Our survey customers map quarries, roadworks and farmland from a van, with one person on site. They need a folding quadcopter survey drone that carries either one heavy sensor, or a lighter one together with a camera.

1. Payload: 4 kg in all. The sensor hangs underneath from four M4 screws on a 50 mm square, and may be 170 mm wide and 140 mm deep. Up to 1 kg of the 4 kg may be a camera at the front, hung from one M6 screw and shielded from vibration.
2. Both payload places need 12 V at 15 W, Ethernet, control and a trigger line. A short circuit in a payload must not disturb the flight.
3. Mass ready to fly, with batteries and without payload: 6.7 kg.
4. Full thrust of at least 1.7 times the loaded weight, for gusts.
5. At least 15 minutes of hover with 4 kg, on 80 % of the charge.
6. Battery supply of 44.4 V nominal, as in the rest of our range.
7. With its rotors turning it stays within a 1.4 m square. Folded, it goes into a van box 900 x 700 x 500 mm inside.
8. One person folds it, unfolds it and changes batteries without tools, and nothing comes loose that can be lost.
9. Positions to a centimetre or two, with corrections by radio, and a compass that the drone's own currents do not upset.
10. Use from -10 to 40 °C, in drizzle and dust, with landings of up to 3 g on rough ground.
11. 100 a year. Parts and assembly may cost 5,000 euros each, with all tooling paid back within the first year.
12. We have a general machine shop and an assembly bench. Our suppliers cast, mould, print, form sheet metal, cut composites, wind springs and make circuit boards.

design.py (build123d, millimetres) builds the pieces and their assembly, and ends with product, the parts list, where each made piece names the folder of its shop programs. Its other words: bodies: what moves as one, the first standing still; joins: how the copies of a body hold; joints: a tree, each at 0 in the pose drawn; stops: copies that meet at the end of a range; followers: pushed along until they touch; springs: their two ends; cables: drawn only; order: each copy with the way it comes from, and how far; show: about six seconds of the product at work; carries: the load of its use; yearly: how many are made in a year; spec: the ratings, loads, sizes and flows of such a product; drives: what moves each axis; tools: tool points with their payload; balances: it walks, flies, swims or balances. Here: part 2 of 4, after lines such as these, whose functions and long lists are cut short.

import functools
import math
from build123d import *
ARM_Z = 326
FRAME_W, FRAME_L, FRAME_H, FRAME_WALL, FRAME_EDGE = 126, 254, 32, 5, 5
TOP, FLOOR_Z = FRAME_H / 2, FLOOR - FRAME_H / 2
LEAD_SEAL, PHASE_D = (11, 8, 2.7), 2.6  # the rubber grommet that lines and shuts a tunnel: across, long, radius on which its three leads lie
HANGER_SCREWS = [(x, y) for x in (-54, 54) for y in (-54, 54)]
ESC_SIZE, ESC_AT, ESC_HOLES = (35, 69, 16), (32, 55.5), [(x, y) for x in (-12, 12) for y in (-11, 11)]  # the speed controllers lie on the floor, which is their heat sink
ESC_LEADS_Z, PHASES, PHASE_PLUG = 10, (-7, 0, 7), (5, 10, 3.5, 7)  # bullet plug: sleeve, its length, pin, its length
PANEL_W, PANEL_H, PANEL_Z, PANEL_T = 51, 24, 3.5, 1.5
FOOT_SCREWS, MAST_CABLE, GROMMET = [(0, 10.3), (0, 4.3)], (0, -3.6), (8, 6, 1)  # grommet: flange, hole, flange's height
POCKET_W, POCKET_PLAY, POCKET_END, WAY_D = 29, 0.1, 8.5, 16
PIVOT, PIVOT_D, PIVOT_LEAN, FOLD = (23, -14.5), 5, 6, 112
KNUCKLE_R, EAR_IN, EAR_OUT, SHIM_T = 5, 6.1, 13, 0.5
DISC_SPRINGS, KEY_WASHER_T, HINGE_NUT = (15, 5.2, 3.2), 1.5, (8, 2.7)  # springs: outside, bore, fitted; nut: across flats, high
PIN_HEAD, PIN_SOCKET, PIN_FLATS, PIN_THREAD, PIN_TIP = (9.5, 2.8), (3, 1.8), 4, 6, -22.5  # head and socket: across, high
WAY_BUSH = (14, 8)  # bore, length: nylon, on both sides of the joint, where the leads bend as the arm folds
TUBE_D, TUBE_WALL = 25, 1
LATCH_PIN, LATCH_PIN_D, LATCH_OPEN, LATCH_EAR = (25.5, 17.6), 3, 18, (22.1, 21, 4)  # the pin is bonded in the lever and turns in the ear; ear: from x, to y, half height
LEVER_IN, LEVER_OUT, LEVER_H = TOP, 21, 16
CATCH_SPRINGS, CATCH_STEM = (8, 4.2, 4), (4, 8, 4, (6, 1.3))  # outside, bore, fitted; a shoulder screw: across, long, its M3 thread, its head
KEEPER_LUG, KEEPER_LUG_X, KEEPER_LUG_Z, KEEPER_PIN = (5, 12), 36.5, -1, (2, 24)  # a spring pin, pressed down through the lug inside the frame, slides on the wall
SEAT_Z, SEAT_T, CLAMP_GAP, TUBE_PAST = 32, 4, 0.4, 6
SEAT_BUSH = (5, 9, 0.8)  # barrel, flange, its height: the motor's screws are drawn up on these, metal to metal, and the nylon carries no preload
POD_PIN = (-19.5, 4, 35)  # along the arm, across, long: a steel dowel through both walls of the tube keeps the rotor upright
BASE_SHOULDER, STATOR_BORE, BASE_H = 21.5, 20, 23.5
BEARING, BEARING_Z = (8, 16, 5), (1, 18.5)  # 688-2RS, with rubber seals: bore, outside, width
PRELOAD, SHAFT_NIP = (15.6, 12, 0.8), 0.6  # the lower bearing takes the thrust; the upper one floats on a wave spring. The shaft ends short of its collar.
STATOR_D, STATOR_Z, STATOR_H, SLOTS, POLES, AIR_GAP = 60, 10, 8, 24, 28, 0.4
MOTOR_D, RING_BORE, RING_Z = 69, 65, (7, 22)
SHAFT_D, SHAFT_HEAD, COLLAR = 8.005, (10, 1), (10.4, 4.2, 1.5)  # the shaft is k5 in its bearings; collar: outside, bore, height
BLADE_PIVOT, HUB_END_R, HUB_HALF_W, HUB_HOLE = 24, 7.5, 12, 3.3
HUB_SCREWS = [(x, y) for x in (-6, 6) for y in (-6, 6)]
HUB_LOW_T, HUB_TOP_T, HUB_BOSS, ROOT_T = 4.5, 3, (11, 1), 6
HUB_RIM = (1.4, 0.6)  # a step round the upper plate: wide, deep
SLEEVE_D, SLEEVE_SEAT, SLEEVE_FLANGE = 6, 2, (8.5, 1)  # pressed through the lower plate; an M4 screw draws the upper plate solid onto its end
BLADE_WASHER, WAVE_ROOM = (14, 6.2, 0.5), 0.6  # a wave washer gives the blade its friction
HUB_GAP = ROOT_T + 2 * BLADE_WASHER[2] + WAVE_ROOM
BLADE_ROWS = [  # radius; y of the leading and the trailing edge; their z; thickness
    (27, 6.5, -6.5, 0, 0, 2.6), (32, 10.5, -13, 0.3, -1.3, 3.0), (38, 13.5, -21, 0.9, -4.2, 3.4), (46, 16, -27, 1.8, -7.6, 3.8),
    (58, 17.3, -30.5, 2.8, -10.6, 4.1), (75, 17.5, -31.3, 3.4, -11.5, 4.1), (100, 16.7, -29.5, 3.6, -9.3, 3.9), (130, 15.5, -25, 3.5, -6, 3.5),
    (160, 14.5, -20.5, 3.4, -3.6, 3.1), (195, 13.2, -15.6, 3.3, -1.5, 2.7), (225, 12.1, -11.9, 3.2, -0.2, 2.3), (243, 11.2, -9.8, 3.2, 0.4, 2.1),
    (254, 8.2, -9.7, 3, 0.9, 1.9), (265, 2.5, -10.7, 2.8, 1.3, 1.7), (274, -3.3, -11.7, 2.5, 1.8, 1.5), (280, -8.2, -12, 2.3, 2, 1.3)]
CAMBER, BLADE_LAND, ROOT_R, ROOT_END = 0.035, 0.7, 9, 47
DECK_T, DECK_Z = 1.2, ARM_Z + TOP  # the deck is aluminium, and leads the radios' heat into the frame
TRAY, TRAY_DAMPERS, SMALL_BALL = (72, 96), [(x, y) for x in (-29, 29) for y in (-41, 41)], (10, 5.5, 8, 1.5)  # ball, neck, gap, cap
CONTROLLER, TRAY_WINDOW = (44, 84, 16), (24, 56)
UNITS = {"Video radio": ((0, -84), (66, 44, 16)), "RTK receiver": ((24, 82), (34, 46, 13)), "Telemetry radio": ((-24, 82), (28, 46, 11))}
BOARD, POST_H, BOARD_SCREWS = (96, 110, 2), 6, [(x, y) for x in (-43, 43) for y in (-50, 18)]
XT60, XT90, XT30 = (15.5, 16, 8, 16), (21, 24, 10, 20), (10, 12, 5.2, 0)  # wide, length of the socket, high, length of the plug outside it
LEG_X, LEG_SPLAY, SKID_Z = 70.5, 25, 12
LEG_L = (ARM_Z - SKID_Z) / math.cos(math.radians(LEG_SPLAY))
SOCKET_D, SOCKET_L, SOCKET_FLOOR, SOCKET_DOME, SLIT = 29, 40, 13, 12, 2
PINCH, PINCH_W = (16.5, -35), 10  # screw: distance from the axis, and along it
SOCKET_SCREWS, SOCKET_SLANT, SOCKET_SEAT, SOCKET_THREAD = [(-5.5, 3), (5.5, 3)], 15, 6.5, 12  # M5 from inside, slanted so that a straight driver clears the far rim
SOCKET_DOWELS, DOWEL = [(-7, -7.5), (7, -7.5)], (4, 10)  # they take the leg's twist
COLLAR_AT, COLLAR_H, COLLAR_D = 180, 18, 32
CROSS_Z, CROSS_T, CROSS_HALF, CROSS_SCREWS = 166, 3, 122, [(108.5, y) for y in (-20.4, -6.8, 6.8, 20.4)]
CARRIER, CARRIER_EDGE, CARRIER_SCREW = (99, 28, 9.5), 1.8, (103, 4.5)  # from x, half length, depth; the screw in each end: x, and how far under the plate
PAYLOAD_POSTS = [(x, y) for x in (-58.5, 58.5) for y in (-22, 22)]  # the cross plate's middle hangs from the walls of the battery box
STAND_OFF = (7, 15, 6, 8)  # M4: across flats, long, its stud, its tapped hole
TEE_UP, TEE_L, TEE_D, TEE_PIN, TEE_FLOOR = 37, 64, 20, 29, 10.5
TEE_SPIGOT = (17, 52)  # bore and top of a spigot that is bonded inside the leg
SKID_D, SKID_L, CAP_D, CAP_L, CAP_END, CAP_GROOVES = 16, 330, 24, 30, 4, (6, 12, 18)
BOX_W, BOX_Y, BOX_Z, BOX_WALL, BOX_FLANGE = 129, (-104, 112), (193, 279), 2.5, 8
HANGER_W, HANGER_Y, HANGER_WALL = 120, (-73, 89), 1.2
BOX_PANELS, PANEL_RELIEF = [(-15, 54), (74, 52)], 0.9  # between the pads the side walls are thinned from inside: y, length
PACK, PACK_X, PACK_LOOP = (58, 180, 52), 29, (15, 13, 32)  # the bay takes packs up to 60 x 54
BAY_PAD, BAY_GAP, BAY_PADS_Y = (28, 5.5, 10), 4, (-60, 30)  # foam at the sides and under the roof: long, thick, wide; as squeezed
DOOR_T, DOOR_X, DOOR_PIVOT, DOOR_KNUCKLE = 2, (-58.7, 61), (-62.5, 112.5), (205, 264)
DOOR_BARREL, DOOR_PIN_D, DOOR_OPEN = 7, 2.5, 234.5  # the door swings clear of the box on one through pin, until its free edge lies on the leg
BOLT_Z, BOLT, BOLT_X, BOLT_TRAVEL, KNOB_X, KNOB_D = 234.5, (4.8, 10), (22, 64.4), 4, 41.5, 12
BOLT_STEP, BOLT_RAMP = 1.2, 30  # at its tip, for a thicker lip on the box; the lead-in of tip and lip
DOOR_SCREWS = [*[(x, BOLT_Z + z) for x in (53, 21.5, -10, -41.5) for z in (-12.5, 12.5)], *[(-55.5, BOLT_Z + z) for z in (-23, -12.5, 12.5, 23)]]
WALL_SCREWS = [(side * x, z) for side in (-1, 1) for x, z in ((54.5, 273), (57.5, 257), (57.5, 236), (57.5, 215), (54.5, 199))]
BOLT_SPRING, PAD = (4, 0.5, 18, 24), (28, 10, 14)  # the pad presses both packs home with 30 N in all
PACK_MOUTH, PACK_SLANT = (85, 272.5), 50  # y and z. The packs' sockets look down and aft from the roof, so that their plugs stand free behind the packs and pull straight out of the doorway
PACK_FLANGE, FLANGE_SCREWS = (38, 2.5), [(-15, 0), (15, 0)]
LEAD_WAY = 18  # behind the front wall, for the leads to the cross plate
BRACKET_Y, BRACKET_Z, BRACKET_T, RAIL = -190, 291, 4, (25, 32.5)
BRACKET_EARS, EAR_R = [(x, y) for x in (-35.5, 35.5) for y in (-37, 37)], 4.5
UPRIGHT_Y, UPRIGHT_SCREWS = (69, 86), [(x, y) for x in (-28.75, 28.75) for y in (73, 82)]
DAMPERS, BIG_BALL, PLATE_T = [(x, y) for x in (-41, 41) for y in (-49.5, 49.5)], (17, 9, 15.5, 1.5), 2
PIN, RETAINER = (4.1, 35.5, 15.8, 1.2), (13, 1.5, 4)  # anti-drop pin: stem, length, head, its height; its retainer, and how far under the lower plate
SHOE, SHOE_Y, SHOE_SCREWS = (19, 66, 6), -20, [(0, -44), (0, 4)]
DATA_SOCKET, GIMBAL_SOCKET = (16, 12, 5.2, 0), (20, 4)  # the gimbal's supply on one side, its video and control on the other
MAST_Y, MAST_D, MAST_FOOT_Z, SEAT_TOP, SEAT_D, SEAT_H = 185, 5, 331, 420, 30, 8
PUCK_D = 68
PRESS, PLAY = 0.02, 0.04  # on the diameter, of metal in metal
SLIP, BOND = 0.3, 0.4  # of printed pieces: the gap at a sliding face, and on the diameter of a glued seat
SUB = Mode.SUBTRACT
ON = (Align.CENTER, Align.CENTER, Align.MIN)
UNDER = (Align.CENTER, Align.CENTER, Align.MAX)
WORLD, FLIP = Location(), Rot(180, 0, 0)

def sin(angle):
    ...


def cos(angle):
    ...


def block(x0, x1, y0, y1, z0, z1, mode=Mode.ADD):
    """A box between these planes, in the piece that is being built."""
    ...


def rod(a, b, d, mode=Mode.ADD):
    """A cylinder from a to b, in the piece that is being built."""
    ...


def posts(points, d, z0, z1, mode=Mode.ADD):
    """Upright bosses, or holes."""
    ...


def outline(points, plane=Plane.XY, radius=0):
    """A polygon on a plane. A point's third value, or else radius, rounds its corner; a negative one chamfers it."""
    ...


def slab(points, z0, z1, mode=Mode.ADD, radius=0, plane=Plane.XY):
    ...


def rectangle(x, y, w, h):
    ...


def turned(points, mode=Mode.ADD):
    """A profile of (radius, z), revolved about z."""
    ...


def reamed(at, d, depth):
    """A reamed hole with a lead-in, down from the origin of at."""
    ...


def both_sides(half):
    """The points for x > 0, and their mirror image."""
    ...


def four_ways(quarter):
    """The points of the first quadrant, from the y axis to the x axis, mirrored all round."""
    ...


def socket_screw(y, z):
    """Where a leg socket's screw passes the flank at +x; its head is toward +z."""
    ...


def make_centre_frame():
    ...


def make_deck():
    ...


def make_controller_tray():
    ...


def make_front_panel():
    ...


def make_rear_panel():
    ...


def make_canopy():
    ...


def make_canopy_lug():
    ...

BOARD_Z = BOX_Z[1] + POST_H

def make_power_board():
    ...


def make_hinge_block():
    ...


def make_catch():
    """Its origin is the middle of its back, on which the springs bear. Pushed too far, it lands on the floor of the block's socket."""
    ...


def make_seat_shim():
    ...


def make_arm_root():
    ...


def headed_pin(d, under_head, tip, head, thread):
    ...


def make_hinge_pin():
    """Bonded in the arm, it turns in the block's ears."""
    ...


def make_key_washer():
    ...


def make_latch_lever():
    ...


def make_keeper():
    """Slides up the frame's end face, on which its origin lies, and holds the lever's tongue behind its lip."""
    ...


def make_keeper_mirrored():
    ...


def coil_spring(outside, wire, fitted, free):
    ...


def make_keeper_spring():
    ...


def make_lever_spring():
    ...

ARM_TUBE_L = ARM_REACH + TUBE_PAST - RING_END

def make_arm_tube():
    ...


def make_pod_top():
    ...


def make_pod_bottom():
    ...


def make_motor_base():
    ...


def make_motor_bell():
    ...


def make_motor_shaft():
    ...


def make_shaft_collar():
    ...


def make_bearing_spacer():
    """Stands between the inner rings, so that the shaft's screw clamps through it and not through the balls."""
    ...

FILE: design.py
def make_stator():
    pitch, r = 360 / SLOTS, STATOR_D / 2
    with BuildPart() as p:
        with BuildSketch(Plane.XY.offset(STATOR_Z)):
            Circle(r - 9.5)
            Circle(r - 12, mode=SUB)
            Circle(STATOR_BORE / 2 + 2.5)
            with PolarLocations(15, 6):
                Rectangle(8, 3)
            with PolarLocations(r - 5.2, SLOTS):
                Rectangle(9.4, 2.4)
            with PolarLocations(r - 0.7, SLOTS):
                Rectangle(1.1, r * math.radians(pitch) - 2)
            Circle(STATOR_BORE / 2, mode=SUB)
        extrude(amount=STATOR_H)
        with BuildSketch(*[Plane(Rot(0, 0, k * pitch) * Plane.YZ.offset(r - 9).location) for k in range(SLOTS)]):
            with Locations((0, STATOR_Z + STATOR_H / 2)):
                SlotOverall(STATOR_H + 6, 5.2, rotation=90)
        extrude(amount=7.4)
    return p.part


def make_magnet_ring():
    inside = STATOR_D / 2 + AIR_GAP
    with BuildPart() as p:
        posts([(0, 0)], MOTOR_D, *RING_Z)
        posts([(0, 0)], RING_BORE, *RING_Z, SUB)
        with BuildSketch(Plane.XY.offset(STATOR_Z - 1)):
            with PolarLocations(inside, POLES):
                Rectangle(2.4, 5.4, align=(Align.MIN, Align.CENTER))
        extrude(amount=STATOR_H + 2)
    return p.part


def make_speed_controller():
    """Lies on its heat spreader; its three phase sockets look along +y."""
    (w, length, h), (_, _, pin, deep) = ESC_SIZE, PHASE_PLUG
    with BuildPart() as p:
        slab(rectangle(0, 0, w, length), 0, h, radius=3)
        for x in range(-12, 13, 4):
            block(x - 1, x + 1, -length / 2, length / 2, h - 2.5, h, SUB)
        posts(ESC_HOLES, 3, 0, 5, SUB)
        for x in PHASES:
            rod((x, length / 2 - deep, ESC_LEADS_Z), (x, length / 2, ESC_LEADS_Z), pin, SUB)
    return p.part


def make_phase_plug():
    sleeve, length, pin, deep = PHASE_PLUG
    with BuildPart() as p:
        turned([(0, -deep), ((pin + PRESS) / 2, -deep, -0.6), ((pin + PRESS) / 2, 0), (sleeve / 2, 0), (sleeve / 2, length), (0, length)])
        posts([(0, 0)], pin - 1.4, -deep, 0, SUB)
        block(-pin, pin, -0.25, 0.25, -deep, 0, SUB)  # two slits leave four sprung leaves
        block(-0.25, 0.25, -pin, pin, -deep, 0, SUB)
    return p.part


def make_seat_bush():
    barrel, flange, h = SEAT_BUSH
    with BuildPart() as p:
        turned([(1.65, h), (flange / 2, h), (flange / 2, 0), (barrel / 2, 0), (barrel / 2, -SEAT_T, -0.3), (1.65, -SEAT_T)])
    return p.part


# ================================================================ propeller
def hub_plan(z=0):
    with BuildSketch(Plane.XY.offset(z)) as s:
        add(outline(four_ways([(8.5, HUB_HALF_W, 10), (16.5, HUB_END_R - 0.4, 5), (BLADE_PIVOT, HUB_END_R)])))
        with Locations((-BLADE_PIVOT, 0), (BLADE_PIVOT, 0)):
            Circle(HUB_END_R)
    return s.sketch


PIVOTS = [(-BLADE_PIVOT, 0), (BLADE_PIVOT, 0)]
HUB_HOLES = [(0, 0), (-12, 0), (12, 0), *HUB_SCREWS]


def make_lower_hub_plate():
    with BuildPart() as p:
        extrude(hub_plan(), HUB_LOW_T)
        posts([(0, 0)], SHAFT_HEAD[0] + PLAY, 0, SHAFT_HEAD[1] + 0.2, SUB)
        posts(HUB_SCREWS, HUB_HOLE, 0, HUB_LOW_T, SUB)
        for x, y in PIVOTS:
            reamed(Pos(x, y, 0) * FLIP, SLEEVE[0] - PRESS, HUB_LOW_T)
    return p.part


def make_upper_hub_plate():
    with BuildPart() as p:
        extrude(hub_plan(), HUB_TOP_T - HUB_RIM[1])
        extrude(offset(hub_plan(), -HUB_RIM[0], mode=Mode.PRIVATE), HUB_TOP_T)
        posts(PIVOTS, HUB_BOSS[0], HUB_TOP_T, HUB_TOP_T + HUB_BOSS[1])
        posts(HUB_HOLES, HUB_HOLE, 0, HUB_TOP_T, SUB)
        posts(PIVOTS, 4.2, 0, HUB_TOP_T + HUB_BOSS[1], SUB)
        for x, y in PIVOTS:
            reamed(Pos(x, y, 0) * FLIP, SLEEVE_D, SLEEVE_SEAT)
    return p.part


SLEEVE = (SLEEVE_D - PLAY, 0, HUB_LOW_T + HUB_GAP + SLEEVE_SEAT, SLEEVE_FLANGE, (4, 12.5))


def make_blade_sleeve():
    return headed_pin(*SLEEVE)


def camber_point(row, f, hand, rise=0):
    """The point at a fraction f of the chord, rise above the mean line; the origin is the blade's pivot."""
    r, y0, y1, z0, z1, _ = row
    return Vector(r - BLADE_PIVOT, hand * (y0 + (y1 - y0) * f), z0 + (z1 - z0) * f + 4 * CAMBER * (y0 - y1) * f * (1 - f) + rise)


def airfoil(row, hand):
    def half(f):
        return 5 * (row[5] - 0.3 * BLADE_LAND) * (0.2969 * f ** 0.5 - 0.126 * f - 0.3516 * f ** 2 + 0.2843 * f ** 3 - 0.1036 * f ** 4) + f * BLADE_LAND / 2

    stations = [(k / 8) ** 2 for k in range(9)]
    points = [*[camber_point(row, f, hand, half(f)) for f in stations[:0:-1]], *[camber_point(row, f, hand, -half(f)) for f in stations]]
    return Wire([Edge.make_spline(points, parameters=list(range(len(points)))), Edge.make_line(points[-1], points[0])])


def blade_root(inset=0):
    with BuildSketch() as s:
        with BuildLine():
            r, end = ROOT_R - inset, ROOT_END - BLADE_PIVOT - inset
            ThreePointArc((0, r), (-r, 0), (0, -r))
            Spline((0, -r), (0.6 * end, -0.9 * r), (end, 0), (0.6 * end, 0.9 * r), (0, r), tangents=((1, 0), (-1, 0)))
        make_face()
    return s.sketch


def blade(hand):
    """Its root is solid: it carries 1150 N at full speed. Blades are paired by their moment about the pivot, and each rotor is balanced with putty under the bell's roof."""
    with BuildPart() as p:
        add(Solid.make_loft([airfoil(row, hand) for row in BLADE_ROWS]))
        extrude(blade_root(), ROOT_T / 2, both=True)
        posts([(0, 0)], SLEEVE_D + 0.15, -ROOT_T, ROOT_T, SUB)
    return p.part


def make_blade_ccw():
    return blade(1)


def make_blade_cw():
    return blade(-1)


# ================================================================ landing gear
LEG = Location((LEG_X, 0, ARM_Z), (0, -LEG_SPLAY, 0))
FROM_FRAME = LEG.inverse() * Pos(0, 0, ARM_Z)  # the frame's coordinates, as a leg's pieces see them


SOCKET_TOP, SLIT_END = SOCKET_D / 2 - 1, -SOCKET_FLOOR - 8
SOCKET_BORE = [(TUBE_D / 2 + 0.5, -SOCKET_L), (TUBE_D / 2, 0.5 - SOCKET_L), (TUBE_D / 2, -SOCKET_FLOOR), (TUBE_D / 2 - 2.5, -SOCKET_FLOOR)]


def make_leg_socket():
    r = SOCKET_D / 2
    with BuildPart() as p:
        turned([(0, -SOCKET_L), (r, -SOCKET_L), (r, SOCKET_TOP, SOCKET_DOME), (0, SOCKET_TOP)])
        block(0, PINCH[0] + 3.5, -PINCH_W / 2, PINCH_W / 2, -SOCKET_L, PINCH[1] + 4.5)
        turned([(0, -SOCKET_L), *SOCKET_BORE, (0, -SOCKET_FLOOR)], SUB)
        block(0, 25, -SLIT / 2, SLIT / 2, -SOCKET_L, SLIT_END, SUB)
        rod((PINCH[0], 0, PINCH[1]), (PINCH[0], PINCH_W, PINCH[1]), 3, SUB)
        rod((PINCH[0], 0, PINCH[1]), (PINCH[0], -PINCH_W, PINCH[1]), 3.3, SUB)
        with Locations(FROM_FRAME):
            block(0, FRAME_W / 2, -20, 20, -40, 20, SUB)
        with Locations(*[FROM_FRAME * socket_screw(*at) for at in SOCKET_SCREWS]):
            posts([(0, 0)], 5, -SOCKET_THREAD, 1, SUB)
        for y, z in SOCKET_DOWELS:
            reamed(FROM_FRAME * Location((FRAME_W / 2, y, z), (0, -90, 0)), DOWEL[0] + PLAY / 2, DOWEL[1] / 2 + 1)
    return p.part


COLLAR_PINCH = (COLLAR_D / 2 + 2.8, -COLLAR_AT)


def make_leg_collar():
    (x0, half, depth), top = CARRIER, CROSS_Z - ARM_Z
    with BuildPart() as p:
        with BuildSketch(Plane(FROM_FRAME).offset(top - depth)):
            add(outline([(x0, -half, 2), (CROSS_HALF, -half, 6), (CROSS_HALF, -7, 3), (140, -7), (140, 7), (CROSS_HALF, 7, 3), (CROSS_HALF, half, 6), (x0, half, 2)]))
        extrude(amount=depth)
        fillet(p.faces().sort_by(Axis(Plane(FROM_FRAME).origin, Plane(FROM_FRAME).z_dir))[0].edges(), CARRIER_EDGE)
        posts([(0, 0)], COLLAR_D, -COLLAR_AT - COLLAR_H / 2, -COLLAR_AT + COLLAR_H / 2)
        slab(rectangle(0, COLLAR_PINCH[0] - 2, 11, 12), -COLLAR_AT - COLLAR_H / 2, -COLLAR_AT + COLLAR_H / 2, radius=1.5)
        posts([(0, 0)], TUBE_D, -COLLAR_AT - 30, -COLLAR_AT + 30, SUB)
        block(-0.75, 0.75, 0, 30, -COLLAR_AT - 30, -COLLAR_AT + 30, SUB)
        rod((-8, *COLLAR_PINCH), (8, *COLLAR_PINCH), 3.3, SUB)
        with Locations(FROM_FRAME):
            posts(CROSS_SCREWS, 4, top - 7, top, SUB)
            for end in (-1, 1):
                rod((CARRIER_SCREW[0], end * half, top - CARRIER_SCREW[1]), (CARRIER_SCREW[0], end * (half - 8), top - CARRIER_SCREW[1]), 1.7, SUB)
            block(x0 + 15, CROSS_HALF - 2.5, -half + 7, half - 7, top - depth, top - 3, SUB)
    return p.part


def make_skid_tee():
    with BuildPart() as p:
        turned([(0, 2), (8, 2), (SOCKET_D / 2, 13, 8), (SOCKET_D / 2, TEE_UP), (0, TEE_UP)])
        rod((0, -TEE_L / 2, 0), (0, TEE_L / 2, 0), TEE_D)
        turned([(0, TEE_FLOOR + 4), ((TUBE_D + BOND) / 2, TEE_FLOOR + 4), ((TUBE_D + BOND) / 2, TEE_UP - 0.5), ((TUBE_D + BOND) / 2 + 0.5, TEE_UP), (0, TEE_UP)], SUB)
        inside, (bore, top) = (TUBE_D - 2 * TUBE_WALL - BOND) / 2, TEE_SPIGOT
        turned([(bore / 2, TEE_FLOOR + 4), (inside, TEE_FLOOR + 4), (inside, top, -0.8), (inside - 1.6, top), (bore / 2, TEE_UP)])
        rod((0, -TEE_L, 0), (0, TEE_L, 0), SKID_D + BOND, SUB)
        rod((0, -TEE_L, TEE_PIN), (0, TEE_L, TEE_PIN), 3 + BOND, SUB)
    return p.part


LEG_TUBE_L = round(LEG_L - SOCKET_FLOOR - TEE_FLOOR - 4)
TEE_Z = -SOCKET_FLOOR - LEG_TUBE_L - TEE_FLOOR - 4


def make_leg_tube():
    with BuildPart() as p:
        add(tube(TUBE_D, TUBE_D - 2 * TUBE_WALL, LEG_TUBE_L))
        rod((0, -TUBE_D, TEE_PIN - TEE_FLOOR - 4), (0, TUBE_D, TEE_PIN - TEE_FLOOR - 4), 3, SUB)
    return p.part


def make_skid_cap():
    r = CAP_D / 2
    grooves = [q for z in CAP_GROOVES for q in ((r, z - 0.8), (r - 1, z - 0.4), (r - 1, z + 0.4), (r, z + 0.8))]
    with BuildPart() as p:
        turned([(0, 0), (r, 0, 1), *grooves, (r, CAP_L - 7), (r - 0.8, CAP_L, 1), (SKID_D / 2 + 0.6, CAP_L), (SKID_D / 2 - 0.3, CAP_L - 1), (SKID_D / 2 - 0.3, CAP_END), (0, CAP_END)])
    return p.part


PAYLOAD_HOLES = [(x, y) for x in (-25, 25) for y in (-25, 25)]  # 50 mm square for M4


def make_cross_plate():
    with BuildPart() as p:
        slab(four_ways([(32, 42, 10), (52, 31, 10), (100, 30, 10), (CROSS_HALF, 25, 5)]), 0, CROSS_T)
        posts([(side * x, y) for side in (-1, 1) for x, y in CROSS_SCREWS], 3.4, 0, CROSS_T, SUB)
        posts([*PAYLOAD_HOLES, *PAYLOAD_POSTS], 4.5, 0, CROSS_T, SUB)
    return p.part


# ================================================================ battery box
BOX_IN = BOX_W / 2 - BOX_WALL
DOOR_IN = BOX_Y[1] - DOOR_T
BOLT_Y = DOOR_IN - SLIP - BOLT[0] / 2
PACK_Y = BOX_Y[0] + BOX_FLANGE
BOSS_Z = BOX_Z[1] - 9.2  # inserts go in from below, against a shoulder
PACK_SOCKETS = [Location((x, *PACK_MOUTH), (-PACK_SLANT, 0, 0)) for x in (-PACK_X, PACK_X)]
POST_Z = CROSS_Z + CROSS_T + STAND_OFF[1]
ROOF_WINDOWS = [(0, 46, 84, 34), (0, -27, 44, 82), (-45, -16, 16, 50), (45, -16, 16, 50)]  # under the hanger
BAY_ROOF, BAY_ROOF_Y = BOX_Z[0] + BOX_WALL + PACK[2] + BAY_GAP, sum(BAY_PADS_Y) / 2

def make_battery_box():
    (y0, y1), (z0, z1), (px, py) = BOX_Y, BOX_Z, DOOR_PIVOT
    mid, h = (z0 + z1) / 2, z1 - z0
    with BuildPart() as p:
        slab(rectangle(0, mid, BOX_W, h), -y1, -y0, radius=2, plane=Plane.XZ)
        slab(rectangle(0, mid, 2 * BOX_IN, h - 2 * BOX_WALL), -y1, -PACK_Y, SUB, 0.8, Plane.XZ)
        slab(rectangle(0, mid, BOX_W - 22, h - 19), -PACK_Y, -y0, SUB, 4, Plane.XZ)
        for y, length in BOX_PANELS:
            slab(rectangle(y, mid, length, h - 20), -BOX_IN - PANEL_RELIEF, BOX_IN + PANEL_RELIEF, SUB, 5, Plane.YZ)
        block(-61, 61, y0, y0 + DOOR_T, z0, z1 - 1.5, SUB)
        block(-BOX_W, BOX_IN, DOOR_IN, y1, z0, z1 - 1.5, SUB)
        block(-BOX_W, px + 2, DOOR_IN, y1, z0, z1, SUB)
        block(-BOX_W / 2, px + 2.5, py - 7, py, z0, z1)
        posts([DOOR_PIVOT], DOOR_BARREL, z0, z1)
        block(-BOX_W, px + DOOR_BARREL, py - DOOR_BARREL / 2 - SLIP, py + DOOR_BARREL, DOOR_KNUCKLE[0] - SLIP, DOOR_KNUCKLE[1] + SLIP, SUB)
        block(-BOX_IN, px + DOOR_BARREL, py - 8, py, DOOR_KNUCKLE[0] - SLIP, DOOR_KNUCKLE[1] + SLIP, SUB)
        posts([DOOR_PIVOT], DOOR_PIN_D + BOND, z0, z1, SUB)
        block(BOX_IN - 1, BOX_W, BOLT_Y - BOLT[0] / 2 - 2 * SLIP, DOOR_IN - BOLT_STEP, BOLT_Z - BOLT[1] / 2 - 2 * SLIP, BOLT_Z + BOLT[1] / 2 + 2 * SLIP, SUB)
        lead_in = [(BOX_IN, y1), (BOX_IN + 2.3 * math.tan(math.radians(BOLT_RAMP)), y1), (BOX_IN, y1 - 2.3)]
        slab(lead_in, BOLT_Z - BOLT[1] / 2 - 2 * SLIP, BOLT_Z + BOLT[1] / 2 + 2 * SLIP, SUB)
        block(-8.5, 8.5, HANGER_Y[1] + 1, y1 - 3, z1, z1 + 3)
        slab(rectangle(y1 - 4, z1 + 3.5, 5, 4), -8.5, 8.5, radius=1, plane=Plane.YZ)
        posts(HANGER_SCREWS, 10, BOSS_Z, z1 - 1)
        for x, y in HANGER_SCREWS:
            block(x, math.copysign(BOX_IN, x), y - 2, y + 2, BOSS_Z, z1 - 1)
        posts(HANGER_SCREWS, 5, BOSS_Z, BOSS_Z + 8, SUB)
        posts(HANGER_SCREWS, 4.3, BOSS_Z, z1, SUB)
        for window in ROOF_WINDOWS:
            slab(rectangle(*window), z1 - BOX_WALL, z1, SUB, 4)
        for x, z in WALL_SCREWS:
            rod((x, y0, z), (x, PACK_Y, z), 3, SUB)
        posts(BOARD_SCREWS, 8, z1, BOARD_Z)
        posts(BOARD_SCREWS, 4, z1 - BOX_WALL, BOARD_Z, SUB)
        block(-LEAD_WAY / 2, LEAD_WAY / 2, y0 + DOOR_T, PACK_Y, z0, z1 - BOX_WALL, SUB)
        (wide, long, high, _), (flange, thick), under_roof = XT90, PACK_FLANGE, z1 - BOX_WALL
        for at in PACK_SOCKETS:
            with Locations(at):
                for x, _ in FLANGE_SCREWS:  # lugs for the flange of a pack's socket
                    block(x - 4, x + 4, -thick - 8, -thick, -high / 2, high / 2)
                    rod((x, -thick, 0), (x, -thick - 8, 0), 3, SUB)
                block(-wide / 2 - SLIP, wide / 2 + SLIP, -long, 0, -high / 2 - SLIP, high / 2 + SLIP, SUB)
                block(-flange / 2 - SLIP, flange / 2 + SLIP, -thick, thick, -high / 2 - SLIP, high / 2 + SLIP, SUB)
        for x in (-PACK_X, PACK_X):
            block(x - BAY_PAD[2] / 2, x + BAY_PAD[2] / 2, BAY_ROOF_Y - BAY_PAD[0] / 2, BAY_ROOF_Y + BAY_PAD[0] / 2, BAY_ROOF, BAY_ROOF + 1.5)  # shelf for a pad
            block(x - 1, x + 1, BAY_ROOF_Y - BAY_PAD[0] / 2, BAY_ROOF_Y + BAY_PAD[0] / 2, BAY_ROOF, under_roof)
        posts(PAYLOAD_POSTS, 11, POST_Z, z0)
        posts(PAYLOAD_POSTS, 5, POST_Z, z0, SUB)  # blind: the floor lies between the inserts and the packs
        for y in range(-81, 82, 27):
            for x in (-PACK_X, PACK_X):
                slab(rectangle(x, y, 44, 20), z0, z0 + BOX_WALL, SUB, 5)  # cooling and drainage
    return p.part


HANGER_H = ARM_Z - TOP - BOX_Z[1]


def make_box_hanger():
    with BuildPart() as p:
        for inset, mode in ((0, Mode.ADD), (HANGER_WALL, SUB)):
            slab(rectangle(0, sum(HANGER_Y) / 2, HANGER_W - 2 * inset, HANGER_Y[1] - HANGER_Y[0] - 2 * inset), 0, HANGER_H, mode, 8 - inset)
        for x, y in HANGER_SCREWS:
            block(x, math.copysign(HANGER_W / 2 - 1, x), y - 1, y + 1, 0, HANGER_H)
        posts(HANGER_SCREWS, 11, 0, HANGER_H)
        posts(HANGER_SCREWS, 4.5, 0, HANGER_H, SUB)
    return p.part


def countersunk(points, t):
    with Locations(*[(x, y, t) for x, y in points]):
        CounterSinkHole(1.1, 2.25, t, 90)


def make_door():
    """Lies in its own xy plane, outer face up; its x runs against the aircraft's."""
    with BuildPart() as p:
        slab(rectangle(-sum(DOOR_X) / 2, (sum(BOX_Z) - 2) / 2, DOOR_X[1] - DOOR_X[0], BOX_Z[1] - BOX_Z[0] - 2), 0, DOOR_T, radius=1)
        countersunk([(-x, z) for x, z in DOOR_SCREWS], DOOR_T)
        with BuildSketch():
            with Locations((BOLT_TRAVEL / 2 - KNOB_X, BOLT_Z)):
                SlotCenterToCenter(BOLT_TRAVEL + 1, KNOB_D - 1)
        extrude(amount=DOOR_T, mode=SUB)
    return p.part


def make_front_wall():
    with BuildPart() as p:
        slab(rectangle(0, (sum(BOX_Z) - 2) / 2, 121.4, BOX_Z[1] - BOX_Z[0] - 2), 0, DOOR_T, radius=1)
        countersunk(WALL_SCREWS, DOOR_T)
    return p.part


BOLT_SEAT = BOLT_X[0] - BOLT_SPRING[2]
PAD_Y = PACK_Y + PACK[1] + 0.75 * PAD[1]  # the foam is squeezed by 25%


def make_door_frame():
    """Hinge leaf and bolt guide in one, behind the door"""
    (px, py), r, back = DOOR_PIVOT, DOOR_BARREL / 2, DOOR_IN - 7.2
    with BuildPart() as p:
        slab([(px + 1, py), (px + 1, back + 2), (-50, back + 2), (-50, DOOR_IN), (px + r, DOOR_IN), (px + r, py)], *DOOR_KNUCKLE)
        posts([DOOR_PIVOT], DOOR_BARREL, *DOOR_KNUCKLE)
        block(-50, BOX_IN - 2, back, DOOR_IN, BOLT_Z - 17, BOLT_Z + 17)
        block(-PAD[0] / 2, PAD[0] / 2, PAD_Y, back, BOLT_Z - 17, BOLT_Z - 17 + PAD[2])
        block(2 - PAD[0] / 2, PAD[0] / 2 - 2, PAD_Y + 2, back, BOLT_Z - 17, BOLT_Z - 19 + PAD[2], SUB)
        guide = (BOLT_Y - BOLT[0] / 2 - SLIP, DOOR_IN, BOLT_Z - BOLT[1] / 2 - SLIP, BOLT_Z + BOLT[1] / 2 + SLIP)
        block(BOLT_X[0] - BOLT_TRAVEL, BOX_IN, *guide, SUB)
        block(BOLT_SEAT, BOLT_X[0], BOLT_Y - 2.3, DOOR_IN, BOLT_Z - 2.3, BOLT_Z + 2.3, SUB)
        block(-45, BOLT_SEAT - 3, back + 1.5, DOOR_IN, BOLT_Z - 8, BOLT_Z + 8, SUB)
        block(BOLT_X[0] + 12, BOLT_X[0] + 16 + BOLT_TRAVEL, back, DOOR_IN, BOLT_Z + 1, BOLT_Z + BOLT[1] / 2 + 3, SUB)
        posts([DOOR_PIVOT], DOOR_PIN_D + SLIP, *DOOR_KNUCKLE, SUB)
        for x, z in DOOR_SCREWS:
            rod((x, DOOR_IN, z), (x, back + (2 if x < -50 else 1.5), z), 3, SUB)
    return p.part


def make_door_bolt():
    """Its tip is bevelled on the inner side, so that the door can be pushed shut"""
    (x0, x1), (t, w) = BOLT_X, BOLT
    with BuildPart() as p:
        slab([(x0, -t / 2), (x1 - (t - BOLT_STEP - 0.6) * math.tan(math.radians(BOLT_RAMP)), -t / 2), (x1, t / 2 - BOLT_STEP - 0.6), (x1, t / 2), (x0, t / 2)], -w / 2, w / 2)
        block(BOX_IN - 1, x1, t / 2 - BOLT_STEP, t / 2, -w / 2, w / 2, SUB)
        block(x0 + 12 + BOLT_TRAVEL, x0 + 16 + BOLT_TRAVEL, -t / 2, t / 2, w / 2, w / 2 + 2.6)
        rod((KNOB_X, -t, 0), (KNOB_X, t, 0), 4, SUB)
    return p.part


KNOB_RELIEF = (1.2, 2.3)  # wide, across
KNOB_STUD, KNOB_NECK, KNOB_HEAD = [(1.5, -4.5, -0.35), (1.5, 0)], [(3.5, 0), (3.5, 5)], [(KNOB_D / 2, 5), (KNOB_D / 2, 10, -0.5)]


def make_door_knob():
    with BuildPart() as p:
        turned([(0, KNOB_STUD[0][1]), *KNOB_STUD, *KNOB_NECK, *KNOB_HEAD, (0, KNOB_HEAD[-1][1])])
        add(tube(4, KNOB_RELIEF[1], KNOB_RELIEF[0]).moved(Pos(0, 0, -KNOB_RELIEF[0])), mode=SUB)
    return p.part


def make_bolt_spring():
    return coil_spring(*BOLT_SPRING)


def make_pack_pad():
    with BuildPart() as p:
        slab(rectangle(0, 0, PAD[0], PAD[2]), 0, PAD[1], radius=2)
    return p.part


def make_bay_pad():
    """Cut in profile, with a ramp on which a pack rides in; it is stuck on by its side y = 0."""
    long, thick, wide = BAY_PAD
    with BuildPart() as p:
        slab([(-long / 2, 0), (long / 2, 0), (long / 2, 1.5), (long / 2 - 9, thick), (9 - long / 2, thick), (-long / 2, 1.5)], 0, wide)
    return p.part


# ================================================================ gimbal bracket and mast
UPRIGHT_H = ARM_Z - TOP - BRACKET_Z
BRACKET_HOLES = [(-12, -34), (12, -34), *[(side * 28.75, y) for side in (-1, 1) for y in (-22, -27.5)]]


def make_bracket():
    with BuildPart() as p:
        with BuildSketch() as s:
            ex, ey = BRACKET_EARS[-1]
            add(outline(both_sides([(22, -38, 20), (ex, -ey - 3), (ex + 2, -ey + 2), (RAIL[1], -27, 6), (RAIL[1], 27, 6), (ex + 2, ey - 2), (ex + 2, ey + 2), (RAIL[1], 46, 6), (RAIL[1], UPRIGHT_Y[1], 1)])))
            with Locations(*BRACKET_EARS):
                Circle(EAR_R)
            fillet([v for v in s.vertices() if any(abs(math.hypot(v.X - x, v.Y - y) - EAR_R) < 0.01 for x, y in BRACKET_EARS)], 3.1)
            add(outline(rectangle(0, 0.5, 2 * RAIL[0], 61), radius=3.5), mode=SUB)
            add(outline(rectangle(0, 60, 2 * RAIL[0], 26), radius=3.5), mode=SUB)
        extrude(amount=BRACKET_T)
        for side in (-1, 1):
            slab(rectangle(side * sum(RAIL) / 2, sum(UPRIGHT_Y) / 2, RAIL[1] - RAIL[0], UPRIGHT_Y[1] - UPRIGHT_Y[0]), BRACKET_T, UPRIGHT_H, radius=1)
        posts(BRACKET_EARS, 3.4, 0, BRACKET_T, SUB)
        posts(BRACKET_HOLES, 2.5, 0, BRACKET_T, SUB)
        posts(UPRIGHT_SCREWS, 3, UPRIGHT_H - 10.5, UPRIGHT_H, SUB)
    return p.part


def damper_plate(lower):
    x, y = DAMPERS[-1]
    with BuildPart() as p:
        with BuildSketch() as s:
            add(outline(four_ways([(16, y + 4.5, 40), (x, y + 8), (x + 6, y - 4), (34.5, y - 21, 12)])))
            with Locations(*DAMPERS):
                Circle(9.5)
            fillet([v for v in s.vertices() if any(abs(math.hypot(v.X - a, v.Y - b) - 9.5) < 0.01 for a, b in DAMPERS)], 6)
        extrude(amount=PLATE_T)
        posts(DAMPERS, BIG_BALL[1], 0, PLATE_T, SUB)
        if lower:
            posts(SHOE_SCREWS, 3.4, 0, PLATE_T, SUB)
            posts([(0, SHOE_Y)], 12, 0, PLATE_T, SUB)
            slab(rectangle(0, 30, 22, 14), 0, PLATE_T, SUB, 4)
        else:
            posts(BRACKET_EARS, 3.4, 0, PLATE_T, SUB)
    return p.part


def make_upper_damper_plate():
    return damper_plate(False)


def make_lower_damper_plate():
    return damper_plate(True)


def make_gimbal_shoe():
    """Takes a gimbal's M6 screw from below."""
    with BuildPart() as p:
        slab(rectangle(0, SHOE_Y, *SHOE[:2]), 0, SHOE[2], radius=3)
        posts(SHOE_SCREWS, 3, 0, SHOE[2], SUB)
        posts([(0, SHOE_Y)], 6, 0, SHOE[2], SUB)
    return p.part


FOOT_REACH = MAST_Y - FRAME_L / 2 - PANEL_T


def make_mast_foot():
    """Stands out from the rear panel along +y; z is counted from the level of the arms."""
    low = MAST_FOOT_Z - ARM_Z
    with BuildPart() as p:
        slab([(0, 1.2), (12, 1.2), (22, low - 1, 8), (FOOT_REACH, low - 1), (FOOT_REACH, 13.5), (0, 13.5)], -4, 4, plane=Plane.YZ)
        posts([(0, FOOT_REACH)], 10, low - 2, 19)
        posts([(0, FOOT_REACH)], MAST_D + BOND, low, 19, SUB)
        for x, z in FOOT_SCREWS:
            rod((x, 0, z), (x, 11, z), 2.3, SUB)
    return p.part


SEAT_PROFILE = [(4.5, -SEAT_H - 2), (4.5, -SEAT_H, 0.4), (SEAT_D / 2, -SEAT_H, -0.5), (SEAT_D / 2, 0)]
MAST_L = SEAT_TOP - 2 - MAST_FOOT_Z


def make_puck_seat():
    with BuildPart() as p:
        turned([(0, -SEAT_H - 2), *SEAT_PROFILE, (0, 0)])
        posts([(0, 0)], MAST_D + 0.2, -SEAT_H - 2, -2, SUB)
    return p.part


# ================================================================ bought parts
@functools.cache
def tube(outside, bore, length):
    with BuildPart() as p:
        Cylinder(outside / 2, length, align=ON)
        if bore:
            Hole(bore / 2)
    return p.part


HEADS = {"ISO7380": {2.5: (4.7, 1.4), 3: (5.7, 1.65), 4: (7.6, 2.2)}, "ISO4762": {2: (3.8, 2), 2.5: (4.5, 2.5), 3: (5.5, 3), 5: (8.5, 5)}, "ISO10642": {2: (4.5, 1.25)}, "TAPPING": {2.2: (4.2, 1.8), 2.9: (5.5, 2.4)}}


def screw(kind, d, length):
    across, high = HEADS[kind][d]
    r, top = across / 2, 0 if kind == "ISO10642" else high
    head = {"ISO4762": [(d / 2, 0), (r, 0), (r, high - 0.25), (r - 0.25, high)], "ISO10642": [(d / 2, -high), (r, 0)]}.get(kind, [(d / 2, 0), (r, 0), (r, high, high * 0.85)])
    with BuildPart() as p:
        turned([(0, -length), (0.38 * d, -length), (d / 2, 0.12 * d - length), *head, (0, top)])
        with BuildSketch(Plane.XY.offset(top)):
            RegularPolygon(0.33 * d, 6, major_radius=False)
        extrude(amount=-0.6 * high, mode=SUB)
    return p.part


def nut(d, flats, high):
    with BuildPart() as p:
        with BuildSketch():
            RegularPolygon(flats / 2, 6, major_radius=False)
            Circle(d / 2, mode=SUB)
        extrude(amount=high)
    return p.part


def make_stand_off():
    flats, length, stud, tapped = STAND_OFF
    with BuildPart() as p:
        add(nut(4, flats, length))
        posts([(0, 0)], 4, tapped, length + stud)
    return p.part


def make_lock_nut():
    with BuildPart() as p:
        add(nut(3, 5.5, 2.4))
        turned([(1.5, 2.4), (2.6, 2.4), (2.6, 4, 0.6), (1.5, 4)])
    return p.part


def make_way_bush():
    (bore, length), r = WAY_BUSH, WAY_D / 2 + PRESS
    with BuildPart() as p:
        turned([(bore / 2, 0, 0.5), (r, 0), (r, length), (bore / 2, length, 0.5)])
    return p.part


SEAL_HOLES = [(LEAD_SEAL[2] * cos(a), LEAD_SEAL[2] * sin(a)) for a in (-30, 90, 210)]


def make_lead_seal():
    with BuildPart() as p:
        turned([(0, 0), (LEAD_SEAL[0] / 2, 0), (LEAD_SEAL[0] / 2, LEAD_SEAL[1], -0.8), (0, LEAD_SEAL[1])])
        posts(SEAL_HOLES, PHASE_D, 0, LEAD_SEAL[1], SUB)
    return p.part


def make_catch_stem():
    """Its origin is the shoulder that bears on the catch; the head is toward +z."""
    d, long, thread, (head, high) = CATCH_STEM
    with BuildPart() as p:
        turned([(0, -thread), (1.5, -thread, -0.4), (1.5, 0), ((d - PLAY / 2) / 2, 0), ((d - PLAY / 2) / 2, long), (head / 2, long), (head / 2, long + high), (0, long + high)])
        with BuildSketch(Plane.XY.offset(long + high)):
            RegularPolygon(1, 6, major_radius=False)
        extrude(amount=-2, mode=SUB)
    return p.part


def make_grommet():
    flange, neck, h = GROMMET[0] / 2, GROMMET[1] / 2, GROMMET[2]
    with BuildPart() as p:
        turned([(MAST_LEAD / 2, -FRAME_WALL - h), (flange, -FRAME_WALL - h, 0.4), (flange, 0), (neck, 0), (neck, PANEL_T), (flange, PANEL_T), (flange, PANEL_T + h, 0.4), (MAST_LEAD / 2, PANEL_T + h)])
    return p.part


def insert(d, length):
    with BuildPart() as p:
        Cylinder(d / 2 + 0.5, length, align=UNDER)
        Hole(d / 2)
    return p.part


def damper(ball, neck, gap, cap, t):
    """A rubber ball between two plates of the thickness t; z = 0 is the top of the lower plate."""
    r, n = ball / 2, neck / 2
    with BuildPart() as p:
        turned([(0.22 * ball, -t - cap * 0.6), (r - 0.8, -t - cap * 0.6), (r - 0.8, -t), (n, -t), (n, 0), (r, 0, gap * 0.14), (r, gap, gap * 0.14), (n, gap), (n, gap + t),
                (r - 0.6, gap + t), (r - 0.6, gap + t + cap, 0.6), (0.12 * ball, gap + t + cap), (0.12 * ball, gap - 1), (r - 2, gap - 2), (r - 2, 2), (0.22 * ball, 1)])
    return p.part


def make_safety_pin():
    """Its head lies on a damper, and its retainer catches the lower plate if that damper tears."""
    with BuildPart() as p:
        turned([(0, -PIN[1]), (PIN[0] / 2, -PIN[1], -0.6), (PIN[0] / 2, 0), (PIN[2] / 2, 0), (PIN[2] / 2, PIN[3], 0.6), (0, PIN[3])])
    return p.part


def unit_screws(name):
    (x, y), (w, length, _) = UNITS[name]
    return [(x + k * (w / 2 - 4), y + k * (length / 2 - 4)) for k in (-1, 1)]


def radio_unit(name):
    (x, y), (w, length, h) = UNITS[name]
    with BuildPart() as p:
        slab(rectangle(0, 0, w, length), 0, h, radius=2)
        for k in range(int(w // 6) - 1):
            block(6 * k + 5 - w / 2, 6 * k + 8 - w / 2, -length / 2, length / 2, h - 2, h, SUB)
        posts([(a - x, b - y) for a, b in unit_screws(name)], 3, 0, 6, SUB)
    return p.part


def make_flight_controller():
    with BuildPart() as p:
        slab(rectangle(0, 0, *CONTROLLER[:2]), 0, CONTROLLER[2], radius=4)
        slab(rectangle(0, 0, 38, 38), CONTROLLER[2], CONTROLLER[2] + 14, radius=4)
        for y in (-33, -25, 25, 33):
            for x in (-11, 11):
                block(x - 6, x + 6, y - 2, y + 2, CONTROLLER[2] - 4, CONTROLLER[2], SUB)
    return p.part


def make_pack():
    with BuildPart() as p:
        Box(*PACK, align=(Align.CENTER, Align.MIN, Align.MIN))
        fillet(p.edges().filter_by(Axis.Y), 4)
        wide, out, high = PACK_LOOP
        for inset, mode in ((0, Mode.ADD), (1, SUB)):
            slab([(PACK[1], 8 + inset), (PACK[1] + out - inset, 8 + inset, 8 - inset), (PACK[1] + out - inset, 8 + high - inset, 8 - inset), (PACK[1], 8 + high - inset)], -wide / 2, wide / 2, mode, plane=Plane.YZ)
    return p.part


def connector(size, plug):
    """An XT socket, or the plug that goes into it along -y; the origin is the middle of the socket's mouth. Two cut corners key them, at the minus pole (-x)."""
    w, length, h, grip = size

    def keyed(inset):
        a, b, c = w / 2 - inset, h / 2 - inset, h / 4
        return [(c - a, -b), (a, -b), (a, b), (c - a, b), (-a, b - c), (-a, c - b)]

    with BuildPart() as p:
        slab(keyed(0), *((-grip, 0) if plug else (0, length)), plane=Plane.XZ)
        slab(keyed(1 - PRESS * plug), 0, 7, Mode.ADD if plug else SUB, plane=Plane.XZ)
    return p.part


def make_pack_socket():
    with BuildPart() as p:
        add(connector(XT90, False))
        for x, _ in FLANGE_SCREWS:
            block(math.copysign(XT90[0] / 2 - 0.5, x), math.copysign(PACK_FLANGE[0] / 2, x), -PACK_FLANGE[1], 0, -XT90[2] / 2, XT90[2] / 2)
            rod((x, 0, 0), (x, -PACK_FLANGE[1], 0), 2.4, SUB)
    return p.part


def make_sma_socket():
    """Goes through a panel from z = 0, its inner face, toward +z."""
    with BuildPart() as p:
        add(nut(1, 8, 2).moved(Pos(0, 0, -2)))
        posts([(0, 0)], 6.35, 0, 11)
        posts([(0, 0)], 3.5, -8, -1)
    return p.part


SMA_OUT = 6.5  # where an antenna's nut begins, from the panel's inner face


def antenna_nut():
    add(nut(6.35, 8.2, 5))
    posts([(0, 0)], 8, 4.5, 7)


def make_paddle_antenna():
    """Screws on along -z; its blade hangs from the knee along +x."""
    knee = 39
    with BuildPart() as p:
        antenna_nut()
        turned([(0, 7), (4.6, 7), (4.6, 25), (3.4, 27), (3.4, knee), (0, knee)])
        rod((-4, 0, knee), (38, 0, knee - 4), 9.6)
        with BuildSketch(Plane.XZ):
            add(outline([(37, knee - 10.6), (141, knee - 15, 5.5), (141, knee - 3, 5.5), (37, knee + 2.6)]))
        extrude(amount=2.3, both=True)
    return p.part


def make_stub_antenna():
    with BuildPart() as p:
        antenna_nut()
        turned([(0, 7), (3.3, 7), (3.3, 48), (4.1, 49), (4.1, 58, 2), (0, 58)])
    return p.part


def make_whip_antenna():
    with BuildPart() as p:
        antenna_nut()
        block(-4, 5, -4, 4, 7, 19)
        with Locations(Location((5, 0, 15), (0, 84, 0))):
            turned([(0, -1), (2.6, -1), (2.6, 7), (4.2, 8), (4.2, 24), (2.8, 44, 2.2), (0, 44)])
    return p.part


PUCK_COAX, COMPASS_LEAD, TIE_Z = 1.8, 2.5, 388
MAST_LEAD = PUCK_COAX + COMPASS_LEAD  # they lie side by side


def make_cable_tie():
    with BuildPart() as p:
        with BuildSketch():
            with Locations((0, MAST_LEAD / 2)):
                SlotOverall(MAST_D + MAST_LEAD + 2, MAST_D + 2, rotation=90)
                SlotOverall(MAST_D + MAST_LEAD, MAST_D, rotation=90, mode=SUB)
        extrude(amount=2.5)
        block(-MAST_D / 2 - 4, -MAST_D / 2 - 0.5, 0, 4, -0.7, 3.2)
    return p.part


def make_puck():
    r = PUCK_D / 2
    with BuildPart() as p:
        turned([(0, 0), (SEAT_D / 2 + 2, 0), (r, 4.5), (r, 7.6), (r - 0.4, 8), (r, 8.4), (r, 11.5, 0.8), (16.5, 15), (16, 14.6), (0, 14.6)])
        for side in (-1, 1):
            slab(rectangle(side * r, 0, 16, 7.5), 10.6, 15, SUB, 2)
        slab([(-4, -17.5), (4, -17.5), (0, -21)], 13.6, 15, SUB)
        block(-5, 5, r - 16, r - 8, -1.5, 3)
    return p.part


# ================================================================ where every copy goes, and in which order
CARBON, BLACK_METAL, BLACK_PLASTIC, RED = "#1f2022 plastic", "#17181a anodised", "#1b1c1e plastic", "#a3142c anodised"
pieces, shapes, places, bodies, joins, joints, stops, springs, followers, cables, drives, order = {}, {}, {}, {"frame": []}, [], [], [], [], [], [], [], []


def made(name, shape, material, finish, folder=None):
    shapes[name], pieces[name] = shape, {"folder": folder or name.lower().replace(" ", "_"), "material": material, "finish": finish}


def bought(name, shape, sold_as, finish=None, **more):
    shapes[name], pieces[name] = shape, {"bought": sold_as, **({"finish": finish} if finish else {}), **more}


def female(d, pitch, points, z0, z1):
    return [{"male": False, "d": d, "pitch": pitch, "from": [x, y, z0], "to": [x, y, z1]} for x, y in points]


ALU, HARD_ALU, LAMINATE, STAINLESS = "aluminium 6061-T6", "aluminium 7075-T6", "phenolic laminate", "stainless steel 303"
made("Centre frame", make_centre_frame, ALU, BLACK_METAL)
made("Hinge block", make_hinge_block, HARD_ALU, BLACK_METAL)
made("Arm root", make_arm_root, HARD_ALU, BLACK_METAL)
made("Latch lever", make_latch_lever, HARD_ALU, BLACK_METAL)
made("Leg socket", make_leg_socket, ALU, BLACK_METAL)
made("Motor base", make_motor_base, ALU, BLACK_METAL)
made("Motor bell", make_motor_bell, ALU, BLACK_METAL)
made("Bracket", make_bracket, HARD_ALU, BLACK_METAL)
made("Gimbal shoe", make_gimbal_shoe, ALU, "aluminium")
made("Puck seat", make_puck_seat, ALU, BLACK_METAL)
made("Door knob", make_door_knob, ALU, BLACK_METAL)
made("Red lower hub plate", make_lower_hub_plate, ALU, RED, "lower_hub_plate")
made("Red upper hub plate", make_upper_hub_plate, ALU, RED, "upper_hub_plate")
made("Black lower hub plate", make_lower_hub_plate, ALU, BLACK_METAL, "lower_hub_plate")
made("Black upper hub plate", make_upper_hub_plate, ALU, BLACK_METAL, "upper_hub_plate")
made("Motor shaft", make_motor_shaft, "stainless steel 420", "stainless steel")
made("Shaft collar", make_shaft_collar, STAINLESS, "stainless steel")
made("Bearing spacer", make_bearing_spacer, STAINLESS, "stainless steel")
made("Hinge pin", make_hinge_pin, "stainless steel 420", "stainless steel")
pieces["Hinge pin"]["threads"] = [{"male": True, "d": PIVOT_D, "pitch": 0.8, "from": [0, 0, PIN_TIP + PIN_THREAD], "to": [0, 0, PIN_TIP]}]
made("Key washer", make_key_washer, "stainless spring steel 301", "stainless steel")
made("Catch", make_catch, "stainless steel 420", "stainless steel")
made("Blade sleeve", make_blade_sleeve, "stainless steel 420", "stainless steel")
made("Keeper spring", make_keeper_spring, "stainless steel 304", "stainless steel")
made("Lever spring", make_lever_spring, "stainless steel 304", "stainless steel")
made("Seat shim", make_seat_shim, "stainless spring steel 301", "stainless steel")
made("Deck", make_deck, "aluminium 5052-H32", BLACK_METAL)
made("Bolt spring", make_bolt_spring, "stainless steel 304", "stainless steel")
made("Blade CCW", make_blade_ccw, "PA6-GF30", "#2c2d30 plastic")
made("Blade CW", make_blade_cw, "PA6-GF30", "#2c2d30 plastic")
made("Skid cap", make_skid_cap, "rubber EPDM", "black rubber")
made("Pack pad", make_pack_pad, "foam", "black foam")
made("Bay pad", make_bay_pad, "foam", "black foam")
made("Power board", make_power_board, "FR4", "green")
for name, shape in {"Controller tray": make_controller_tray, "Front panel": make_front_panel, "Rear panel": make_rear_panel, "Cross plate": make_cross_plate, "Door": make_door,
                    "Front wall": make_front_wall, "Upper damper plate": make_upper_damper_plate, "Lower damper plate": make_lower_damper_plate}.items():
    made(name, shape, LAMINATE, CARBON)
for name, shape in {"Canopy": make_canopy, "Canopy lug": make_canopy_lug, "Keeper": make_keeper, "Keeper mirrored": make_keeper_mirrored, "Pod top": make_pod_top, "Pod bottom": make_pod_bottom,
                    "Leg collar": make_leg_collar, "Skid tee": make_skid_tee, "Battery box": make_battery_box, "Box hanger": make_box_hanger, "Door frame": make_door_frame,
                    "Door bolt": make_door_bolt, "Mast foot": make_mast_foot}.items():
    made(name, shape, "PA12", BLACK_PLASTIC)

bought("Arm tube", make_arm_tube, f"roll-wrapped carbon tube 25 x 23 x {ARM_TUBE_L}, cut and drilled", CARBON, material="carbon fibre", grams=34)
bought("Leg tube", make_leg_tube, f"roll-wrapped carbon tube 25 x 23 x {LEG_TUBE_L}, cut and drilled", CARBON, material="carbon fibre", grams=37)
bought("Skid tube", lambda: tube(SKID_D, SKID_D - 2 * TUBE_WALL, SKID_L), f"roll-wrapped carbon tube 16 x 14 x {SKID_L}", CARBON, material="carbon fibre", grams=23)
bought("Mast", lambda: tube(MAST_D, 0, MAST_L), f"pultruded carbon rod 5 x {MAST_L}", CARBON, material="carbon fibre", grams=3)
MOTOR = "frameless brushless motor 6008, outer rotor, 24 slots, 28 magnets, 160 rpm/V, 50 V 28 A peak"
bought("Stator", make_stator, MOTOR, "copper", grams=98)
bought("Magnet ring", make_magnet_ring, MOTOR, "blackened steel", grams=68)
bought("Bearing inner ring", lambda: tube(10.6, BEARING[0], BEARING[2]), "BEARING 688-2RS", "stainless steel", grams=1.5)
bought("Bearing outer ring", lambda: tube(BEARING[1], 11, BEARING[2]), "BEARING 688-2RS", "stainless steel", grams=4.2)
bought("Preload spring", lambda: tube(*PRELOAD), "wave spring washer for a 16 mm bearing seat, 2 free, 25 N at 0.8", "stainless steel", material="stainless spring steel 301", grams=0.1)
bought("Seat bush", make_seat_bush, "headed compression limiter for M3, 5 x 4", "aluminium", material=ALU, grams=0.3)
bought("Speed controller", make_speed_controller, "sensorless field-oriented speed controller, 6 to 14S (60 V), 60 A, with bus capacitors, in a finned aluminium case", "#30343a paint", grams=60, threads=female(3, 0.5, ESC_HOLES, 0, 5))
bought("Phase plug", make_phase_plug, "3.5 mm gold bullet plug with a slit spring pin, in a sleeve, 40 A", BLACK_PLASTIC, grams=0.8)
bought("Flight controller", make_flight_controller, "autopilot with two gyros, accelerometers and barometers, 5 V 3 W", "#d9731a plastic", grams=75)
for name, sold_as, grams in (("Video radio", "HD video and control link air unit, 12 V 8 W", 70), ("RTK receiver", "RTK GNSS receiver, 5 V 1 W", 28), ("Telemetry radio", "telemetry radio, 5 V 1 W", 20)):
    (x, y), _ = UNITS[name]
    bought(name, functools.partial(radio_unit, name), sold_as, "#3a3d42 paint", grams=grams, threads=female(3, 0.5, [(a - x, b - y) for a, b in unit_screws(name)], 0, 6))
bought("Puck", make_puck, "active GNSS antenna on a coaxial lead, with compass and status lamps on a CAN lead, 5 V 0.5 W", BLACK_PLASTIC, grams=49)
bought("Cable tie", make_cable_tie, "cable tie 2.5 x 100", BLACK_PLASTIC, material="PA6", grams=0.2)
bought("Battery pack", make_pack, "lithium polymer battery pack 6S 22.2 V 9 Ah 15C with 100 A fuse, protection board, thermistor and webbing handle", "#2b3a55 plastic", grams=1250)
bought("XT60 socket", lambda: connector(XT60, False), "XT60 upright board socket, 60 A", "yellow plastic", grams=4)
bought("XT60 plug", lambda: connector(XT60, True), "XT60 cable plug, 60 A", "yellow plastic", grams=4)
bought("Pack socket", make_pack_socket, "XT90E flanged panel socket, 90 A", "yellow plastic", grams=9)
bought("XT90 plug", lambda: connector(XT90, True), "XT90-S anti-spark cable plug, 90 A", "yellow plastic", grams=8)
SMA_THREAD = {"d": 6.35, "pitch": 0.706}
bought("SMA socket", make_sma_socket, "SMA bulkhead socket on a coaxial pigtail", "gold", grams=3, threads=[{"male": True, **SMA_THREAD, "from": [0, 0, 0], "to": [0, 0, 11]}])
bought("SMA nut", lambda: nut(6.35, 8, 2), "SMA bulkhead nut 1/4-36", "gold", grams=0.5, threads=female(*SMA_THREAD.values(), [(0, 0)], 0, 2))
bought("Ground washer", lambda: tube(17, 6.4, 0.8), "fender washer 6.4 x 17 x 0.8", "stainless steel", grams=1)
for name, shape, sold_as, grams in (("Paddle antenna", make_paddle_antenna, "2.4 GHz paddle antenna with knee, SMA", 14), ("Stub antenna", make_stub_antenna, "915 MHz stub antenna, SMA", 6), ("Whip antenna", make_whip_antenna, "right-angle whip antenna, SMA", 7)):
    bought(name, shape, sold_as, BLACK_PLASTIC, grams=grams, threads=female(*SMA_THREAD.values(), [(0, 0)], 0, 4.5))
bought("Gimbal damper", lambda: damper(*BIG_BALL, PLATE_T), "silicone damper ball 17 x 24", "black rubber", material="silicone", grams=3)
bought("Tray damper", lambda: damper(*SMALL_BALL, DECK_T), "silicone damper ball 10 x 14", "black rubber", material="silicone", grams=1)
bought("Safety pin", make_safety_pin, "headed anti-drop pin for damper balls, 4 x 35", BLACK_PLASTIC, material="PA6", grams=0.8)
bought("Pin retainer", lambda: tube(RETAINER[0], PIN[0] - PRESS, RETAINER[1]), "toothed push-on retainer clip for a 4 mm pin", BLACK_PLASTIC, material="PA6", grams=0.2)
bought("Gimbal socket", lambda: connector(XT30, False), "XT30 cable socket, 15 A", BLACK_PLASTIC, grams=1)

bought("Data socket", lambda: connector(DATA_SOCKET, False), "latching 12-pole cable socket: Ethernet video, serial and CAN control, trigger and time mark", BLACK_PLASTIC, grams=1.5)
bought("Hinge shim", lambda: tube(2 * KNUCKLE_R, 5.1, SHIM_T), "vulcanised fibre friction washer 5 x 10 x 0.5", "black plastic", material="phenolic laminate", grams=0.1)
bought("Disc springs", lambda: tube(*DISC_SPRINGS), "four disc springs 15 x 5.2 x 0.7, two nested pairs in series, 3.9 free, 1420 N at 3.2", "blackened steel", material="stainless spring steel 301", grams=3.4)
bought("Hinge nut", lambda: nut(PIVOT_D, *HINGE_NUT), "ISO4035 M5", "blackened steel")
bought("Catch springs", lambda: tube(*CATCH_SPRINGS), "eight disc springs DIN 2093 A 8, stacked in series, 4.8 free, 148 N at 4", "stainless steel", material="stainless spring steel 301", grams=0.9)
bought("Catch stem", make_catch_stem, "ultra-low-head shoulder screw 4 x 8, M3", "stainless steel", material=STAINLESS, grams=1.2,
       threads=[{"male": True, "d": 3, "pitch": 0.5, "from": [0, 0, 0], "to": [0, 0, -CATCH_STEM[2]]}])
bought("Blade washer", lambda: tube(*BLADE_WASHER), "nylon shim washer 6.2 x 14 x 0.5", "black plastic", material="PA6", grams=0.1)
bought("Wave washer", lambda: tube(12, 6.4, WAVE_ROOM), "light single-wave spring washer 6.4 x 12 x 0.3, 1.1 free, 35 N at 0.6", "stainless steel", material="stainless spring steel 301", grams=0.2)
bought("Washer M3", lambda: tube(7, 3.2, 0.5), "ISO7089 M3", "blackened steel")
bought("Keeper pin", lambda: tube(KEEPER_PIN[0] + PLAY, 1.2, KEEPER_PIN[1]), "slotted spring pin ISO 8752 2 x 24, 2.35 across when free", "stainless steel", material="stainless spring steel 301", grams=0.4)
bought("Door pin", lambda: tube(DOOR_PIN_D, 0, BOX_Z[1] - BOX_Z[0]), f"ground stainless rod {DOOR_PIN_D} x {BOX_Z[1] - BOX_Z[0]}", "stainless steel", material="stainless steel 304", grams=3.3)
bought("Lead seal", make_lead_seal, "split rubber sealing grommet 11 x 8 for three 2.6 mm leads", "black rubber", material="rubber EPDM", grams=0.7)
bought("Lock nut M3", make_lock_nut, "ISO10511 M3")
bought("Black lock nut M3", make_lock_nut, "ISO10511 M3", "blackened steel")
bought("Stand-off", make_stand_off, "hexagon stand-off M4 x 15, male and female", BLACK_METAL, material=ALU, grams=1.6,
       threads=[*female(4, 0.7, [(0, 0)], 0, STAND_OFF[3]), {"male": True, "d": 4, "pitch": 0.7, "from": [0, 0, STAND_OFF[1]], "to": [0, 0, STAND_OFF[1] + STAND_OFF[2]]}])
bought("Latch pin", lambda: tube(LATCH_PIN_D, 0, LEVER_H), f"hardened and ground dowel pin ISO 8734, {LATCH_PIN_D} x {LEVER_H}", "stainless steel", material="stainless steel 420", grams=0.9)
bought("Cable bush", make_way_bush, "nylon sleeve bush 14 x 16 x 8", BLACK_PLASTIC, material="PA6", grams=0.4)
bought("Grommet", make_grommet, "split rubber sleeve grommet for 4.3 mm of cable in a 6 mm hole", "black rubber", material="rubber EPDM", grams=0.4)
for d, length in ((2, 4), (3, 4), (4, 8)):
    bought(f"Insert M{d}", functools.partial(insert, d, length), f"INSERT M{d}x{length}")
for d, length in ((3, 28), DOWEL, POD_PIN[1:]):
    bought(f"Dowel {d}x{length}", functools.partial(tube, d, 0, length), f"ISO2338 {d}x{length}")
